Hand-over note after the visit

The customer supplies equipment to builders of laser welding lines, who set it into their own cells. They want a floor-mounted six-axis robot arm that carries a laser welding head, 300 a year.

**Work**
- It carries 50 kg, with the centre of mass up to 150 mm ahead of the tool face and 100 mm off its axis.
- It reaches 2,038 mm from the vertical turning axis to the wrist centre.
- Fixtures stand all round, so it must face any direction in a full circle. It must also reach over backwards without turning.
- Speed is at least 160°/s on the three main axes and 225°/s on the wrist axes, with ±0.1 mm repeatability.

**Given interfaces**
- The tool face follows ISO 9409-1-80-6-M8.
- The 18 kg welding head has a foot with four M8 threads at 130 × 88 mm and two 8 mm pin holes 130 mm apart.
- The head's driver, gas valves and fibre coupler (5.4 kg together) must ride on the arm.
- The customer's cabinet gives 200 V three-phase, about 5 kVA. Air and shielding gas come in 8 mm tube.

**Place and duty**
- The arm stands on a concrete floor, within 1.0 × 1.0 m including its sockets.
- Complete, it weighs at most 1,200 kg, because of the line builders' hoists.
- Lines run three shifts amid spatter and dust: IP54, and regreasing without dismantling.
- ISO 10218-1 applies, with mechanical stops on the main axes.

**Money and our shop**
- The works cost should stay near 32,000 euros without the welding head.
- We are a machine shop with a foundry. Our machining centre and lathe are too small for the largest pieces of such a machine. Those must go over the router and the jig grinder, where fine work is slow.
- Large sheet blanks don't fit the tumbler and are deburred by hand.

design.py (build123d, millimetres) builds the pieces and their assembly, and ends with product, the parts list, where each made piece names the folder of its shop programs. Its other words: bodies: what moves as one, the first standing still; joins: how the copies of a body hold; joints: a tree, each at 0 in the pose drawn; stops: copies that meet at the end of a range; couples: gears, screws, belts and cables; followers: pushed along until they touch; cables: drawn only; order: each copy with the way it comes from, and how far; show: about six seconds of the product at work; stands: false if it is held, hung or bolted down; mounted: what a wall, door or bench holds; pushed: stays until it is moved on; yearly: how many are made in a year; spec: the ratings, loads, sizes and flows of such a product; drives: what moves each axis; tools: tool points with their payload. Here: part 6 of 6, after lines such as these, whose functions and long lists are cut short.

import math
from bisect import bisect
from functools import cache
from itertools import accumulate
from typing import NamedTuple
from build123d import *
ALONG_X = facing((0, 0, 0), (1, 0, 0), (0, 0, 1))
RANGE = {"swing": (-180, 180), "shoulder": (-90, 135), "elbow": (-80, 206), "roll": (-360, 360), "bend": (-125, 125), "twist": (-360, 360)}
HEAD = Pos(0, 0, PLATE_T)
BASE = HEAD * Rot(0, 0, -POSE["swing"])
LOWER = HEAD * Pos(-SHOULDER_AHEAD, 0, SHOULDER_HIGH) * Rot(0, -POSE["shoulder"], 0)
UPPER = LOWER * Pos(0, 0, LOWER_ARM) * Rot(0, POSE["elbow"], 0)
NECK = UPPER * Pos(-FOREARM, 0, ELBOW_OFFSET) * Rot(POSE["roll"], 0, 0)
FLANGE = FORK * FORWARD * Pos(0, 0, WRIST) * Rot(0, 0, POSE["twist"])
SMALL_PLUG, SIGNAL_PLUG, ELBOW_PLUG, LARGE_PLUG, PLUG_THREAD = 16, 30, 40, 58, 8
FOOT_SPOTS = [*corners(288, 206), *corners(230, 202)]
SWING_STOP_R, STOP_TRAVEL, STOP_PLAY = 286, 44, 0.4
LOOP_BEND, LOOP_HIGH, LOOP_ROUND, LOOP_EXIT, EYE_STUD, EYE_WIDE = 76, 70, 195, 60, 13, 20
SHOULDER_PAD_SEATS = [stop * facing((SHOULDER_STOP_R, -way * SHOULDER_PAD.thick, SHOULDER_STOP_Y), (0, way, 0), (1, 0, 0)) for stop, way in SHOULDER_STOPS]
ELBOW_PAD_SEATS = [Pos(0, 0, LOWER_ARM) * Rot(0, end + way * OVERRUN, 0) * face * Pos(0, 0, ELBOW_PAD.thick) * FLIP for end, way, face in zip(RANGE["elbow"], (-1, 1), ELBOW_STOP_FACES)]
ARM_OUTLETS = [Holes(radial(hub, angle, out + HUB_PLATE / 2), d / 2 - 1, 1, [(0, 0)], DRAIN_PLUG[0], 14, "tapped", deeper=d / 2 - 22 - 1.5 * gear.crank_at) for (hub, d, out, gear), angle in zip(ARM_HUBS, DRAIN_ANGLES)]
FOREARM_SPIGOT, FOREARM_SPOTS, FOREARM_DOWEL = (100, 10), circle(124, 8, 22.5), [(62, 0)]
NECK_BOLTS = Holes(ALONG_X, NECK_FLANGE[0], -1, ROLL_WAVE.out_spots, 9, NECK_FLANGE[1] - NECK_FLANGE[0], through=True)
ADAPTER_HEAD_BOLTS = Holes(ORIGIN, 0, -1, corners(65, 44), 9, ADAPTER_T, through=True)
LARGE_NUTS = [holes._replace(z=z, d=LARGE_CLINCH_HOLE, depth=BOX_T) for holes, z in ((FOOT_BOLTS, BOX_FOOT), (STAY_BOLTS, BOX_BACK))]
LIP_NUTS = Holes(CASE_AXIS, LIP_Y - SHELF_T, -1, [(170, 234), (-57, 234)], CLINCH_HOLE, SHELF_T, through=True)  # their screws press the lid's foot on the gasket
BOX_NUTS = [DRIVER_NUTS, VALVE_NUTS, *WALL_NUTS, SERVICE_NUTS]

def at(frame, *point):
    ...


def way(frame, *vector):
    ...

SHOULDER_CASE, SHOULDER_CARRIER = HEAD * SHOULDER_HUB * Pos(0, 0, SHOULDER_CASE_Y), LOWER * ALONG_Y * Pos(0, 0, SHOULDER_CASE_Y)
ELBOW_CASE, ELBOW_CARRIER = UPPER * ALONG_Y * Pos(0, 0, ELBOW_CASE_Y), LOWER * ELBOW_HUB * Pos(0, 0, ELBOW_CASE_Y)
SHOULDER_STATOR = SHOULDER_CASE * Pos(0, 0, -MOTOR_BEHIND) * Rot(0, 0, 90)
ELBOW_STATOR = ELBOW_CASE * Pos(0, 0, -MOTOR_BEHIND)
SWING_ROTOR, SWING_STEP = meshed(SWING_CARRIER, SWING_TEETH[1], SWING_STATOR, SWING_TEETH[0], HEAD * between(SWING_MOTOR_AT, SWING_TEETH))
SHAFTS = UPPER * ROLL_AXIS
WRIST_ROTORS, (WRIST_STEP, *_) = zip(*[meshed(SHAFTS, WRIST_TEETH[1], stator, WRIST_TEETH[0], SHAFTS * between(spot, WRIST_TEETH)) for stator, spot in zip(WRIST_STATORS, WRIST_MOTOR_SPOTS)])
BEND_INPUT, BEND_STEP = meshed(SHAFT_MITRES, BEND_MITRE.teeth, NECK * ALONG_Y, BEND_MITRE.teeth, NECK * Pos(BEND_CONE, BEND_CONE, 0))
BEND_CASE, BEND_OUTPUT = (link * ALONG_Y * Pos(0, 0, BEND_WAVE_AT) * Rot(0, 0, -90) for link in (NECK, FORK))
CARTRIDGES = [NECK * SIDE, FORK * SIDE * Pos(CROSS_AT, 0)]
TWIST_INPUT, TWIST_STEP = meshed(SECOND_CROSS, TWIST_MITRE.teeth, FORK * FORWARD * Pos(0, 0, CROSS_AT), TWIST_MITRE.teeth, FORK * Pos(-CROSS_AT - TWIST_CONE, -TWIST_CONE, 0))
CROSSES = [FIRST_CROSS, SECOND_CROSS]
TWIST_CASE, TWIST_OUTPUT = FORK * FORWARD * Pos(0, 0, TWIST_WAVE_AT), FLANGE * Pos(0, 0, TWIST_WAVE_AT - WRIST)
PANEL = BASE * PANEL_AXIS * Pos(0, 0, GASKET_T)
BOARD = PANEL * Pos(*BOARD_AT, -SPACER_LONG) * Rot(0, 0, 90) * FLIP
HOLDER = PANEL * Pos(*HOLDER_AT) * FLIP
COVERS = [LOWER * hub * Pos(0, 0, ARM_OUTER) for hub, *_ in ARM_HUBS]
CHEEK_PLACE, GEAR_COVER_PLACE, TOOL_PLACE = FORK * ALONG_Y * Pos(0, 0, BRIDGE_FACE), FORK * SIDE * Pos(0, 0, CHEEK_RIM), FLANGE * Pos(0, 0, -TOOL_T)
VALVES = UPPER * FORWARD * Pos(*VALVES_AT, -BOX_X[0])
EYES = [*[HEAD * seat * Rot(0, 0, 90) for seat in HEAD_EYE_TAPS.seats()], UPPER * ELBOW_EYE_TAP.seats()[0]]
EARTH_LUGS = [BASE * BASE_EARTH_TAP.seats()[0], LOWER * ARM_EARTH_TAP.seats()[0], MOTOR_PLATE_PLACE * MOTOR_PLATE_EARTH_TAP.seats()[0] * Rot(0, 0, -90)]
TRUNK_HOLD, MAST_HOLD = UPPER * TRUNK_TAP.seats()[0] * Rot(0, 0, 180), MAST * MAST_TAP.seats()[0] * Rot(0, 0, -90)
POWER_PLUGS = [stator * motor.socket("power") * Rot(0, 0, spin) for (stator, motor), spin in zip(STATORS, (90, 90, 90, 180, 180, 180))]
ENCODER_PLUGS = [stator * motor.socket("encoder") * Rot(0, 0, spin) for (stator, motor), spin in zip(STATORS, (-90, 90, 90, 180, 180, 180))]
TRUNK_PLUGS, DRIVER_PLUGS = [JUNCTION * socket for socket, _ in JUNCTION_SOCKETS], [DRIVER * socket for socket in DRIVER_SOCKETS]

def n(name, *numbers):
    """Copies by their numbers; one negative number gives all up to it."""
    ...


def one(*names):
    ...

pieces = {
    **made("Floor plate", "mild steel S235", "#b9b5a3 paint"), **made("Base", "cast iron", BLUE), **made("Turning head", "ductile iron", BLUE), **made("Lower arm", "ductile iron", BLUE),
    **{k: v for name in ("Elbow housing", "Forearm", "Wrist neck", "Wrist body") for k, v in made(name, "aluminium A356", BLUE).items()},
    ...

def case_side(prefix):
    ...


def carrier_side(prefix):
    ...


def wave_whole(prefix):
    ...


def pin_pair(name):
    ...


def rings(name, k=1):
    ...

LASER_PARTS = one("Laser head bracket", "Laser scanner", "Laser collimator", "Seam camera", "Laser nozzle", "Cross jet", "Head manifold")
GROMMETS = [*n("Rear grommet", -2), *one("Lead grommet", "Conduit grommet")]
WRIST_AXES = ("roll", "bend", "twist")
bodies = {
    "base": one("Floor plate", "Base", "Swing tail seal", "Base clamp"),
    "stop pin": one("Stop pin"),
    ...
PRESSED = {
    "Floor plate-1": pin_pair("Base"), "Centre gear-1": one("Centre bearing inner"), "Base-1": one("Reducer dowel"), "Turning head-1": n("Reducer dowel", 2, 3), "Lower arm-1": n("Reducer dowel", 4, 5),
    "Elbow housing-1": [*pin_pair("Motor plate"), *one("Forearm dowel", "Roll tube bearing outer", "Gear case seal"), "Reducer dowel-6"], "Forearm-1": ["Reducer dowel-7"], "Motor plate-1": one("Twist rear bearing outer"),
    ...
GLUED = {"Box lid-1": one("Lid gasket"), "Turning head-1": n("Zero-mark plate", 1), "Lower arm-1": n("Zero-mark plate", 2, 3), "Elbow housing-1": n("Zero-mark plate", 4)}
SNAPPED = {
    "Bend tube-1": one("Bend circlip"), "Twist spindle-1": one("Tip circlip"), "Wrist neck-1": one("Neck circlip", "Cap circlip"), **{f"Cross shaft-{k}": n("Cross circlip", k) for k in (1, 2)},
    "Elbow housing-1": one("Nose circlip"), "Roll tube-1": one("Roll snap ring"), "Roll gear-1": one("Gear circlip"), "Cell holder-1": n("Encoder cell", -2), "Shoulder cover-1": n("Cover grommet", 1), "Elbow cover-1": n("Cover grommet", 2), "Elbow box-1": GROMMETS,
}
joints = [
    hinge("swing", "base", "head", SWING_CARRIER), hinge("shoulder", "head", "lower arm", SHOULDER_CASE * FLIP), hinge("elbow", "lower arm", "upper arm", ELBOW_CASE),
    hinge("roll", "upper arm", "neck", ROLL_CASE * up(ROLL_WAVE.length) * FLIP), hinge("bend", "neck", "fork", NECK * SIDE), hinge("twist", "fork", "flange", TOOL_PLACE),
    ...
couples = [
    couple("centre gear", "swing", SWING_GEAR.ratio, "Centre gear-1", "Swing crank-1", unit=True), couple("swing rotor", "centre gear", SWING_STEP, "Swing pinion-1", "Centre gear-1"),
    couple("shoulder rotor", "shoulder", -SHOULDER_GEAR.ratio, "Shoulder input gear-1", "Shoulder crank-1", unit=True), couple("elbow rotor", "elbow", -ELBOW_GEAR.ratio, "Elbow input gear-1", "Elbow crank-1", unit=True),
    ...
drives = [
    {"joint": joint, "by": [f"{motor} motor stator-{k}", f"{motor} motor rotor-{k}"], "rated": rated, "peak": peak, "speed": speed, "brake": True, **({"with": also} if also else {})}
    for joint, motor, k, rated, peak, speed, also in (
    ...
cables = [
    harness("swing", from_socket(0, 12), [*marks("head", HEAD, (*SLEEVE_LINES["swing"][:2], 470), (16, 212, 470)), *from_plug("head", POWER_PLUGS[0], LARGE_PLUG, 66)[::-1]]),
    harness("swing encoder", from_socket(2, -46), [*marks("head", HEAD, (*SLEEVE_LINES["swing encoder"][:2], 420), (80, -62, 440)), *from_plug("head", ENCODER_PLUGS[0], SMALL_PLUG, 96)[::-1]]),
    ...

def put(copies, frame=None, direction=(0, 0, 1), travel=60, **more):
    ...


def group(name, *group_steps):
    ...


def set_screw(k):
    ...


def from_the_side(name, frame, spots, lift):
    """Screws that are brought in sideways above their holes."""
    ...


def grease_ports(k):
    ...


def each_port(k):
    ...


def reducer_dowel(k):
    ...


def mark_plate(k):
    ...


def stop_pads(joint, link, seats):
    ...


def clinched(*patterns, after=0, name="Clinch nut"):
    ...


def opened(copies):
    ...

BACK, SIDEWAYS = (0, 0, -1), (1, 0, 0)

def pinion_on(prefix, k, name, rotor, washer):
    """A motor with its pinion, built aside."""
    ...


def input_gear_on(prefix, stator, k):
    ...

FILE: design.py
def cartridge_built(k):
    cross = CROSSES[k - 1]
    return group(
        f"cartridge {k}", put(f"Cross shaft-{k}"), put(rings("Cross bearing", 2 * k - 1), cross, BACK, 30), put(f"Cartridge-{k}", cross, travel=70), put(rings("Cross bearing", 2 * k), cross, travel=30),
        put(f"Twist shim-{k + 1}", cross, BACK, 20), put(n("Cross key", 2 * k - 1, 2 * k), cross, SIDEWAYS, 10), put(f"Twist mitre gear-{k + 1}", cross, BACK, 20), set_screw(k + 3),
    )


order = [
    put("Floor plate-1"), put(n("Anchor bolt", -13), BASE, travel=40), put(pin_pair("Base"), BASE, travel=30),
    group(
        "pedestal", put("Base-1"), put("Base clamp-1", path=[way(BASE, *move) for move in ((0, 0, EYE_STUD + 1), (80, 0, 0), (0, 0, 45), (120, 0, 0))]), put("Earth lug-1", EARTH_LUGS[0], travel=150), put("Earth screw-1", EARTH_LUGS[0], travel=160),
        reducer_dowel(1), put("Stop pin-1", BASE, travel=20), put("Stop guide-1", BASE), put(n("Stop guide screw", -4), BASE, travel=50),
        group(
            "swing reducer", put([*case_side("Swing"), *carrier_side("Swing"), *one("Swing tail seal", "Centre gear")]), opened("Swing O-ring-1"), put(rings("Centre bearing"), HEAD, travel=20),
            group("sleeve", put("Cable sleeve-1"), opened(n("Sleeve O-ring", -2))), put("@sleeve", HEAD, BACK, 210), put(n("Sleeve screw", -4), HEAD, BACK, 30),
        ),
        put("@swing reducer", HEAD, travel=140), put(n("Swing case screw", -16), HEAD, travel=70),
        group("turning head", put("Turning head-1"), reducer_dowel(2), reducer_dowel(3), mark_plate(1), *stop_pads("Shoulder", HEAD, SHOULDER_PAD_SEATS)), put("@turning head", HEAD, travel=100), put(n("Swing carrier screw", -9), HEAD, BACK, 320),
    ),
    put("@pedestal", BASE, travel=40), *from_the_side("Base bolt sleeve", BASE, FOOT_SPOTS, 30), *from_the_side("Base bolt", BASE, FOOT_SPOTS, 110),
    group(
        "panel", put("Connector panel-1"), put([*n("Base socket", -2), "Signal socket-1"], PANEL, travel=30), put(n("Socket screw", -12), PANEL, travel=40), put(n("Air inlet", -2), PANEL, travel=30), put(n("Air inlet nut", -2), PANEL, BACK, 25), put(n("Board spacer", -4), BOARD, travel=10),
        put("Battery board-1", BOARD, travel=10), put(n("Board screw", -4), BOARD, travel=10), put("Cell holder-1", HOLDER, travel=20), put(n("Holder screw", -2), HOLDER, travel=20), put(n("Encoder cell", -2), HOLDER, travel=20),
    ),
    put("Panel gasket-1", PANEL, travel=10), put("@panel", PANEL, travel=40), put(n("Panel screw", -6), PANEL, travel=30),
    put(n("Harness eye", -2), HEAD, travel=20), put("Sleeve grommet-1", HEAD, travel=40), *each_port(1), put("Grease nipple-7", SHOULDER_CASE, BACK, 20),
    pinion_on("Swing", 1, "Swing", SWING_ROTOR, "Swing pinion washer-1"), put("@swing motor", HEAD, travel=100), put(n("Swing motor screw", -4), HEAD, travel=45),
    group("shoulder reducer", put([*case_side("Shoulder"), *carrier_side("Shoulder")]), opened("Shoulder O-ring-1")), put("@shoulder reducer", SHOULDER_CASE, travel=180), put(n("Shoulder case screw", -16), SHOULDER_CASE, travel=60),
    group(
        "lower arm", put("Lower arm-1"), reducer_dowel(4), reducer_dowel(5), mark_plate(2), mark_plate(3), *stop_pads("Elbow", LOWER, ELBOW_PAD_SEATS), put("Earth lug-2", SHOULDER_CASE, travel=120), put("Earth screw-2", SHOULDER_CASE, travel=130),
        *[put(f"Drain plug-{k}", LOWER * holes.frame, travel=20) for k, holes in enumerate(ARM_OUTLETS, 1)],
    ),
    put("@lower arm", SHOULDER_CASE, travel=60), put(n("Shoulder carrier screw", -12), SHOULDER_CASE, travel=190),
    input_gear_on("Shoulder", SHOULDER_STATOR, 1), put("@shoulder motor", SHOULDER_CASE, BACK, 200), put(n("Shoulder motor screw", -4), SHOULDER_CASE, BACK, 45),
    group(
        "upper arm", put("Elbow housing-1"), put("Hose eye-1", EYES[2], travel=20), put("Trunk clamp-1", TRUNK_HOLD, travel=20), reducer_dowel(6), mark_plate(4), put("Grease nipple-8", ELBOW_CASE, BACK, 20), put("Forearm dowel-1", SHAFTS, travel=20), put(pin_pair("Motor plate"), SHAFTS, BACK, 20),
        group("elbow reducer", put([*case_side("Elbow"), *carrier_side("Elbow")]), opened("Elbow O-ring-1")), put("@elbow reducer", ELBOW_CASE, travel=120), put(n("Elbow case screw", -12), ELBOW_CASE, travel=70),
        group("roll tube", put("Roll tube-1"), put(rings("Roll tube bearing"), SHAFTS, BACK, 40), put(n("Roll key", -2), SHAFTS, SIDEWAYS, 10)), put("@roll tube", SHAFTS, travel=130), put("Nose circlip-1", SHAFTS, travel=430),
        put("Gear case seal-1", SHAFTS, BACK, 100), put("Roll gear-1", SHAFTS, BACK, 100), put("Roll snap ring-1", SHAFTS, BACK, 80),
        group("forearm", put("Forearm-1"), opened("Forearm O-ring-1"), reducer_dowel(7)), put("@forearm", SHAFTS, travel=400), *from_the_side("Forearm washer", SHAFTS, FOREARM_SPOTS, 3), *from_the_side("Forearm screw", SHAFTS, FOREARM_SPOTS, 45),
        put([*wave_whole("Roll"), "Roll lip seal-1"], SHAFTS, travel=40), put(n("Roll case screw", -8), SHAFTS, travel=70), *each_port(4),
        group(
            "inner shafts", put("Bend tube-1"), put(rings("Bend rear bearing"), SHAFTS, BACK, 50), put(n("Bend key", -2), SHAFTS, SIDEWAYS, 10), put("Twist seal-1", SHAFTS, BACK, 10),
            put("Twist shaft-1", SHAFTS, travel=600), put(n("Twist key", -2), SHAFTS, SIDEWAYS, 20),
        ),
        put("@inner shafts", SHAFTS, BACK, 610), put("Gear circlip-1", SHAFTS, BACK, 70), put("Hub seal-1", SHAFTS, BACK, 70), put("Bend gear-1", SHAFTS, BACK, 70), put("Bend circlip-1", SHAFTS, BACK, 40),
        put("Twist gear-1", SHAFTS, BACK, 40), put(rings("Twist rear bearing"), SHAFTS, BACK, 15),
        put("Motor plate-1", path=[way(SHAFTS, 0, 0, -10), way(SHAFTS, 220, 0, 0)]), put(n("Motor plate screw", -5), SHAFTS, BACK, 40), put(grease_ports(2), SHAFTS, BACK, 20), put("Junction block-1", SHAFTS, BACK, 20), put(n("Junction screw", -2), SHAFTS, BACK, 80),
        put("Earth lug-3", SHAFTS, travel=10), put("Earth screw-3", SHAFTS, travel=20),
        *[step for k, axis in enumerate(WRIST_AXES, 1) for step in (pinion_on("Wrist", k, axis.title(), WRIST_ROTORS[k - 1], f"Wrist pinion washer-{k}"), put(f"@{axis} motor", SHAFTS, BACK, 100))],
        put(n("Wrist motor screw", -12), SHAFTS, BACK, 30),
        group(
            "neck", put("Wrist neck-1"), reducer_dowel(8),
            group(
                "spindles", put("Bend spindle-1"), put(rings("Bend front bearing"), SHAFTS, travel=40), put("Bearing spacer-1", SHAFTS, BACK, 70), put(rings("Bend front bearing", 2), SHAFTS, BACK, 50),
                put("Bend shim-1", SHAFTS, travel=25), put(n("Bend spindle key", -2), SHAFTS, SIDEWAYS, 10), put("Bend mitre gear-1", SHAFTS, travel=30), set_screw(1), put("Twist seal-2", SHAFTS, BACK, 15), put(rings("Twist spindle bearing"), SHAFTS, BACK, 10),
                group("twist spindle", put("Twist spindle-1"), put("Twist shim-1", SHAFTS, travel=75), put("Twist spindle key-2", SHAFTS, SIDEWAYS, 10), put("Twist mitre gear-1", SHAFTS, travel=75), set_screw(3)),
                put("@twist spindle", SHAFTS, travel=125), put("Twist spindle key-1", SHAFTS, SIDEWAYS, 20), put("Twist coupling-1", SHAFTS, BACK, 25), put("Bend coupling-1", SHAFTS, BACK, 70),
            ),
            put("@spindles", SHAFTS, BACK, 210), put("Bearing shim-1", SHAFTS, BACK, 90), put("Neck circlip-1", SHAFTS, BACK, 90), put("Neck seal-1", SHAFTS, BACK, 90),
            put(rings("Twist front bearing"), SHAFTS, travel=30), put(one("Tip circlip", "Cap circlip"), SHAFTS, travel=20), put("Sealing cap-1", SHAFTS, travel=20),
        ),
        put("@neck", SHAFTS, travel=50), *from_the_side("Neck washer", NECK * ALONG_X, NECK_BOLTS.spots, -3), *from_the_side("Neck screw", NECK * ALONG_X, NECK_BOLTS.spots, -35),
        group("bend reducer", put(wave_whole("Bend")), put("Bend shim-2", BEND_CASE, BACK, 30), put("Bend input key-1", path=[way(BEND_INPUT, 3, 0, 0), way(BEND_INPUT, 0, 0, -20)]), put("Bend mitre gear-2", BEND_CASE, BACK, 30), set_screw(2)), put("@bend reducer", BEND_CASE, travel=40), put(n("Bend case screw", -12), BEND_CASE, travel=60),
        cartridge_built(1), put("@cartridge 1", CARTRIDGES[0], travel=50), put(n("Cartridge screw", -4), CARTRIDGES[0], travel=45),
        group(
            "wrist body", put("Wrist body-1"), put("Hub seal-2", CARTRIDGES[0], travel=50), put(pin_pair("Cheek"), CHEEK_PLACE, travel=20), cartridge_built(2), put("@cartridge 2", CARTRIDGES[1], travel=90), put(n("Cartridge screw", 5, 6, 7, 8), CARTRIDGES[1], travel=60),
            group("twist reducer", put(wave_whole("Twist")), put("Twist shim-4", TWIST_CASE, BACK, 30), put("Twist input key-1", TWIST_INPUT, SIDEWAYS, 10), put("Twist mitre gear-4", TWIST_CASE, BACK, 30), set_screw(6)), put("@twist reducer", TWIST_CASE, travel=100), put(n("Twist case screw", -8), TWIST_CASE, travel=60),
        ),
        put("@wrist body", CARTRIDGES[0], travel=200), put(rings("Support bearing"), CARTRIDGES[0], travel=40), put("Wrist cheek-1", CHEEK_PLACE, travel=20),
        put([*n("Cheek washer", -8), *n("Bridge washer", -4)], CHEEK_PLACE, travel=20), put([*n("Cheek screw", -8), *n("Bridge screw", -4)], CHEEK_PLACE, travel=45),
        put("Transfer gear-1", CARTRIDGES[0], travel=30), put("Transfer gear-2", CARTRIDGES[0], travel=30), put(n("Cross circlip", -2), CARTRIDGES[0], travel=15), put("Gear cover-1", GEAR_COVER_PLACE, travel=20), put(n("Gear cover screw", -6), GEAR_COVER_PLACE, travel=25),
        put(grease_ports(3), GEAR_COVER_PLACE, travel=20), *each_port(5), *each_port(6), put("Tool flange-1", FLANGE, travel=20), put(n("Tool flange screw", -6), FLANGE, travel=30),
    ),
    put("@upper arm", ELBOW_CASE, BACK, 60), put(n("Elbow carrier screw", -12), ELBOW_CASE, travel=170),
    input_gear_on("Elbow", ELBOW_STATOR, 2), put("@elbow motor", ELBOW_CASE, BACK, 160), put(n("Elbow motor screw", -4), ELBOW_CASE, BACK, 40),
    *[put(copy, place, travel=15) for copy, place in zip([*n("Main power plug", -2), "Elbow power plug-1", *n("Wrist power plug", -3), *n("Encoder plug", -6), "Trunk plug-1", "Signal plug-1"], [*POWER_PLUGS, *ENCODER_PLUGS, *TRUNK_PLUGS])],
    put(n("Harness clamp", -2), COVERS[0], travel=150), put(one("Shoulder cover", "Elbow cover"), COVERS[0], travel=20), put(n("Cover screw", -12), COVERS[0], travel=20), put(n("Cover grommet", -2), COVERS[0], travel=15),
    group("box", put("Elbow box-1"), *clinched(*BOX_NUTS), *clinched(*LARGE_NUTS, name="Large clinch nut")), group("shelf", put("Box shelf-1"), *clinched(LIP_NUTS, after=16)), group("lid", put("Box lid-1"), put("Lid gasket-1", ELBOW_CASE, travel=30)),
    put("@shelf", ELBOW_CASE, BACK, 20), put(n("Box foot", -2), UPPER, travel=40), put("@box", path=[way(UPPER, 0, -4, 0), way(UPPER, 0, 0, 300)]), put(n("Shelf washer", -4), ELBOW_CASE, BACK, 180), put(n("Shelf screw", -4), ELBOW_CASE, BACK, 180),
    put(n("Foot screw", -4), UPPER, BACK, 30), put(n("Stay screw", -2), ELBOW_CASE, travel=20), put("Scanner driver-1", ELBOW_CASE, BACK, 150), put(n("Driver screw", -4), ELBOW_CASE, BACK, 160),
    put(GROMMETS[:2], UPPER, SIDEWAYS, 15), put(GROMMETS[2:], UPPER, travel=15), put("Service block-1", UPPER, travel=20), put(n("Service screw", -4), UPPER, travel=70),
    put("Gas valves-1", VALVES, travel=20), put(n("Valve screw", -4), VALVES, travel=100), *[put(f"Driver plug-{k}", path=[way(place, 0, 0, PLUG_THREAD + 2), way(UPPER, 0, -140, 0)]) for k, place in enumerate(DRIVER_PLUGS, 1)],
    put("Hose mast-1", SHAFTS, travel=20), put(n("Mast screw", -2), SHAFTS, travel=50), put("Mast clamp-1", MAST_HOLD, travel=20),
    put("@lid", path=[way(UPPER, 0, -2, 0), way(UPPER, 0, 0, 32), way(UPPER, 0, -40, 0)]), put(n("Lid screw", 1, 2), UPPER, (-1, 0, 0), 15), put(n("Lid screw", 3, 4), UPPER, SIDEWAYS, 15),
    put(n("Lip screw", -2), ELBOW_CASE, BACK, 15), put("Tool dowel-1", FLANGE, travel=20), put("Head adapter-1", FLANGE, travel=20), put(n("Adapter screw", -6), FLANGE, travel=35),
    put(pin_pair("Laser head"), FLANGE, travel=20), put(LASER_PARTS, FLANGE, travel=30), *from_the_side("Laser head screw", FLANGE, ADAPTER_HEAD_BOLTS.spots, -32),
]

product = {
    "name": "Six-axis laser welding robot",
    "yearly": 300,
    "pieces": pieces,
    "bodies": bodies,
    "joins": [[copy, host, how] for how, pairs in (("press", PRESSED), ("glue", GLUED), ("snap", SNAPPED)) for host, copies in pairs.items() for copy in copies],
    "joints": joints,
    "couples": couples,
    "stops": [{"joint": "stop pin", "at": end, "between": ["Stop pin-1", "Stop guide-1"]} for end in (-STOP_TRAVEL, STOP_TRAVEL)],
    "followers": [{"joint": "stop pin", "between": ["Stop pin-1", "Turning head-1"], "pushed": True}],
    "drives": drives,
    "tools": [{"on": "Tool flange-1", "at": at(FLANGE), "payload_kg": 50}],
    "cables": cables,
    "order": order,
    "show": [
        {"move": {"swing": 55, "shoulder": -22, "elbow": 25, "roll": -40, "bend": 25, "twist": 40}, "seconds": 1.5},
        {"move": {"swing": 30, "shoulder": 16, "elbow": 14, "roll": -20, "bend": -10, "twist": 20}, "seconds": 1.2},
        {"move": {"swing": -30, "shoulder": 16, "elbow": 14, "roll": 15, "bend": -10, "twist": -15}, "seconds": 2.2, "steady": True},
        {"move": {"swing": -130, "shoulder": -25, "elbow": 30, "roll": 30, "bend": 30, "twist": -30}, "seconds": 1.4},
        {"move": dict.fromkeys(RANGE, 0), "seconds": 1.6},
    ],
    "stands": False,
    "mounted": ["Floor plate-1", *n("Anchor bolt", -13)],
    "spec": {"grams": 1045000, "volts": 200, "watts": 5000, "ip": 54, "mates": [["Tool flange-1", "PCD 80"]], "loads": [{"on": "Tool flange-1", "newtons": 490, "way": [0, 0, -1]}]},
}
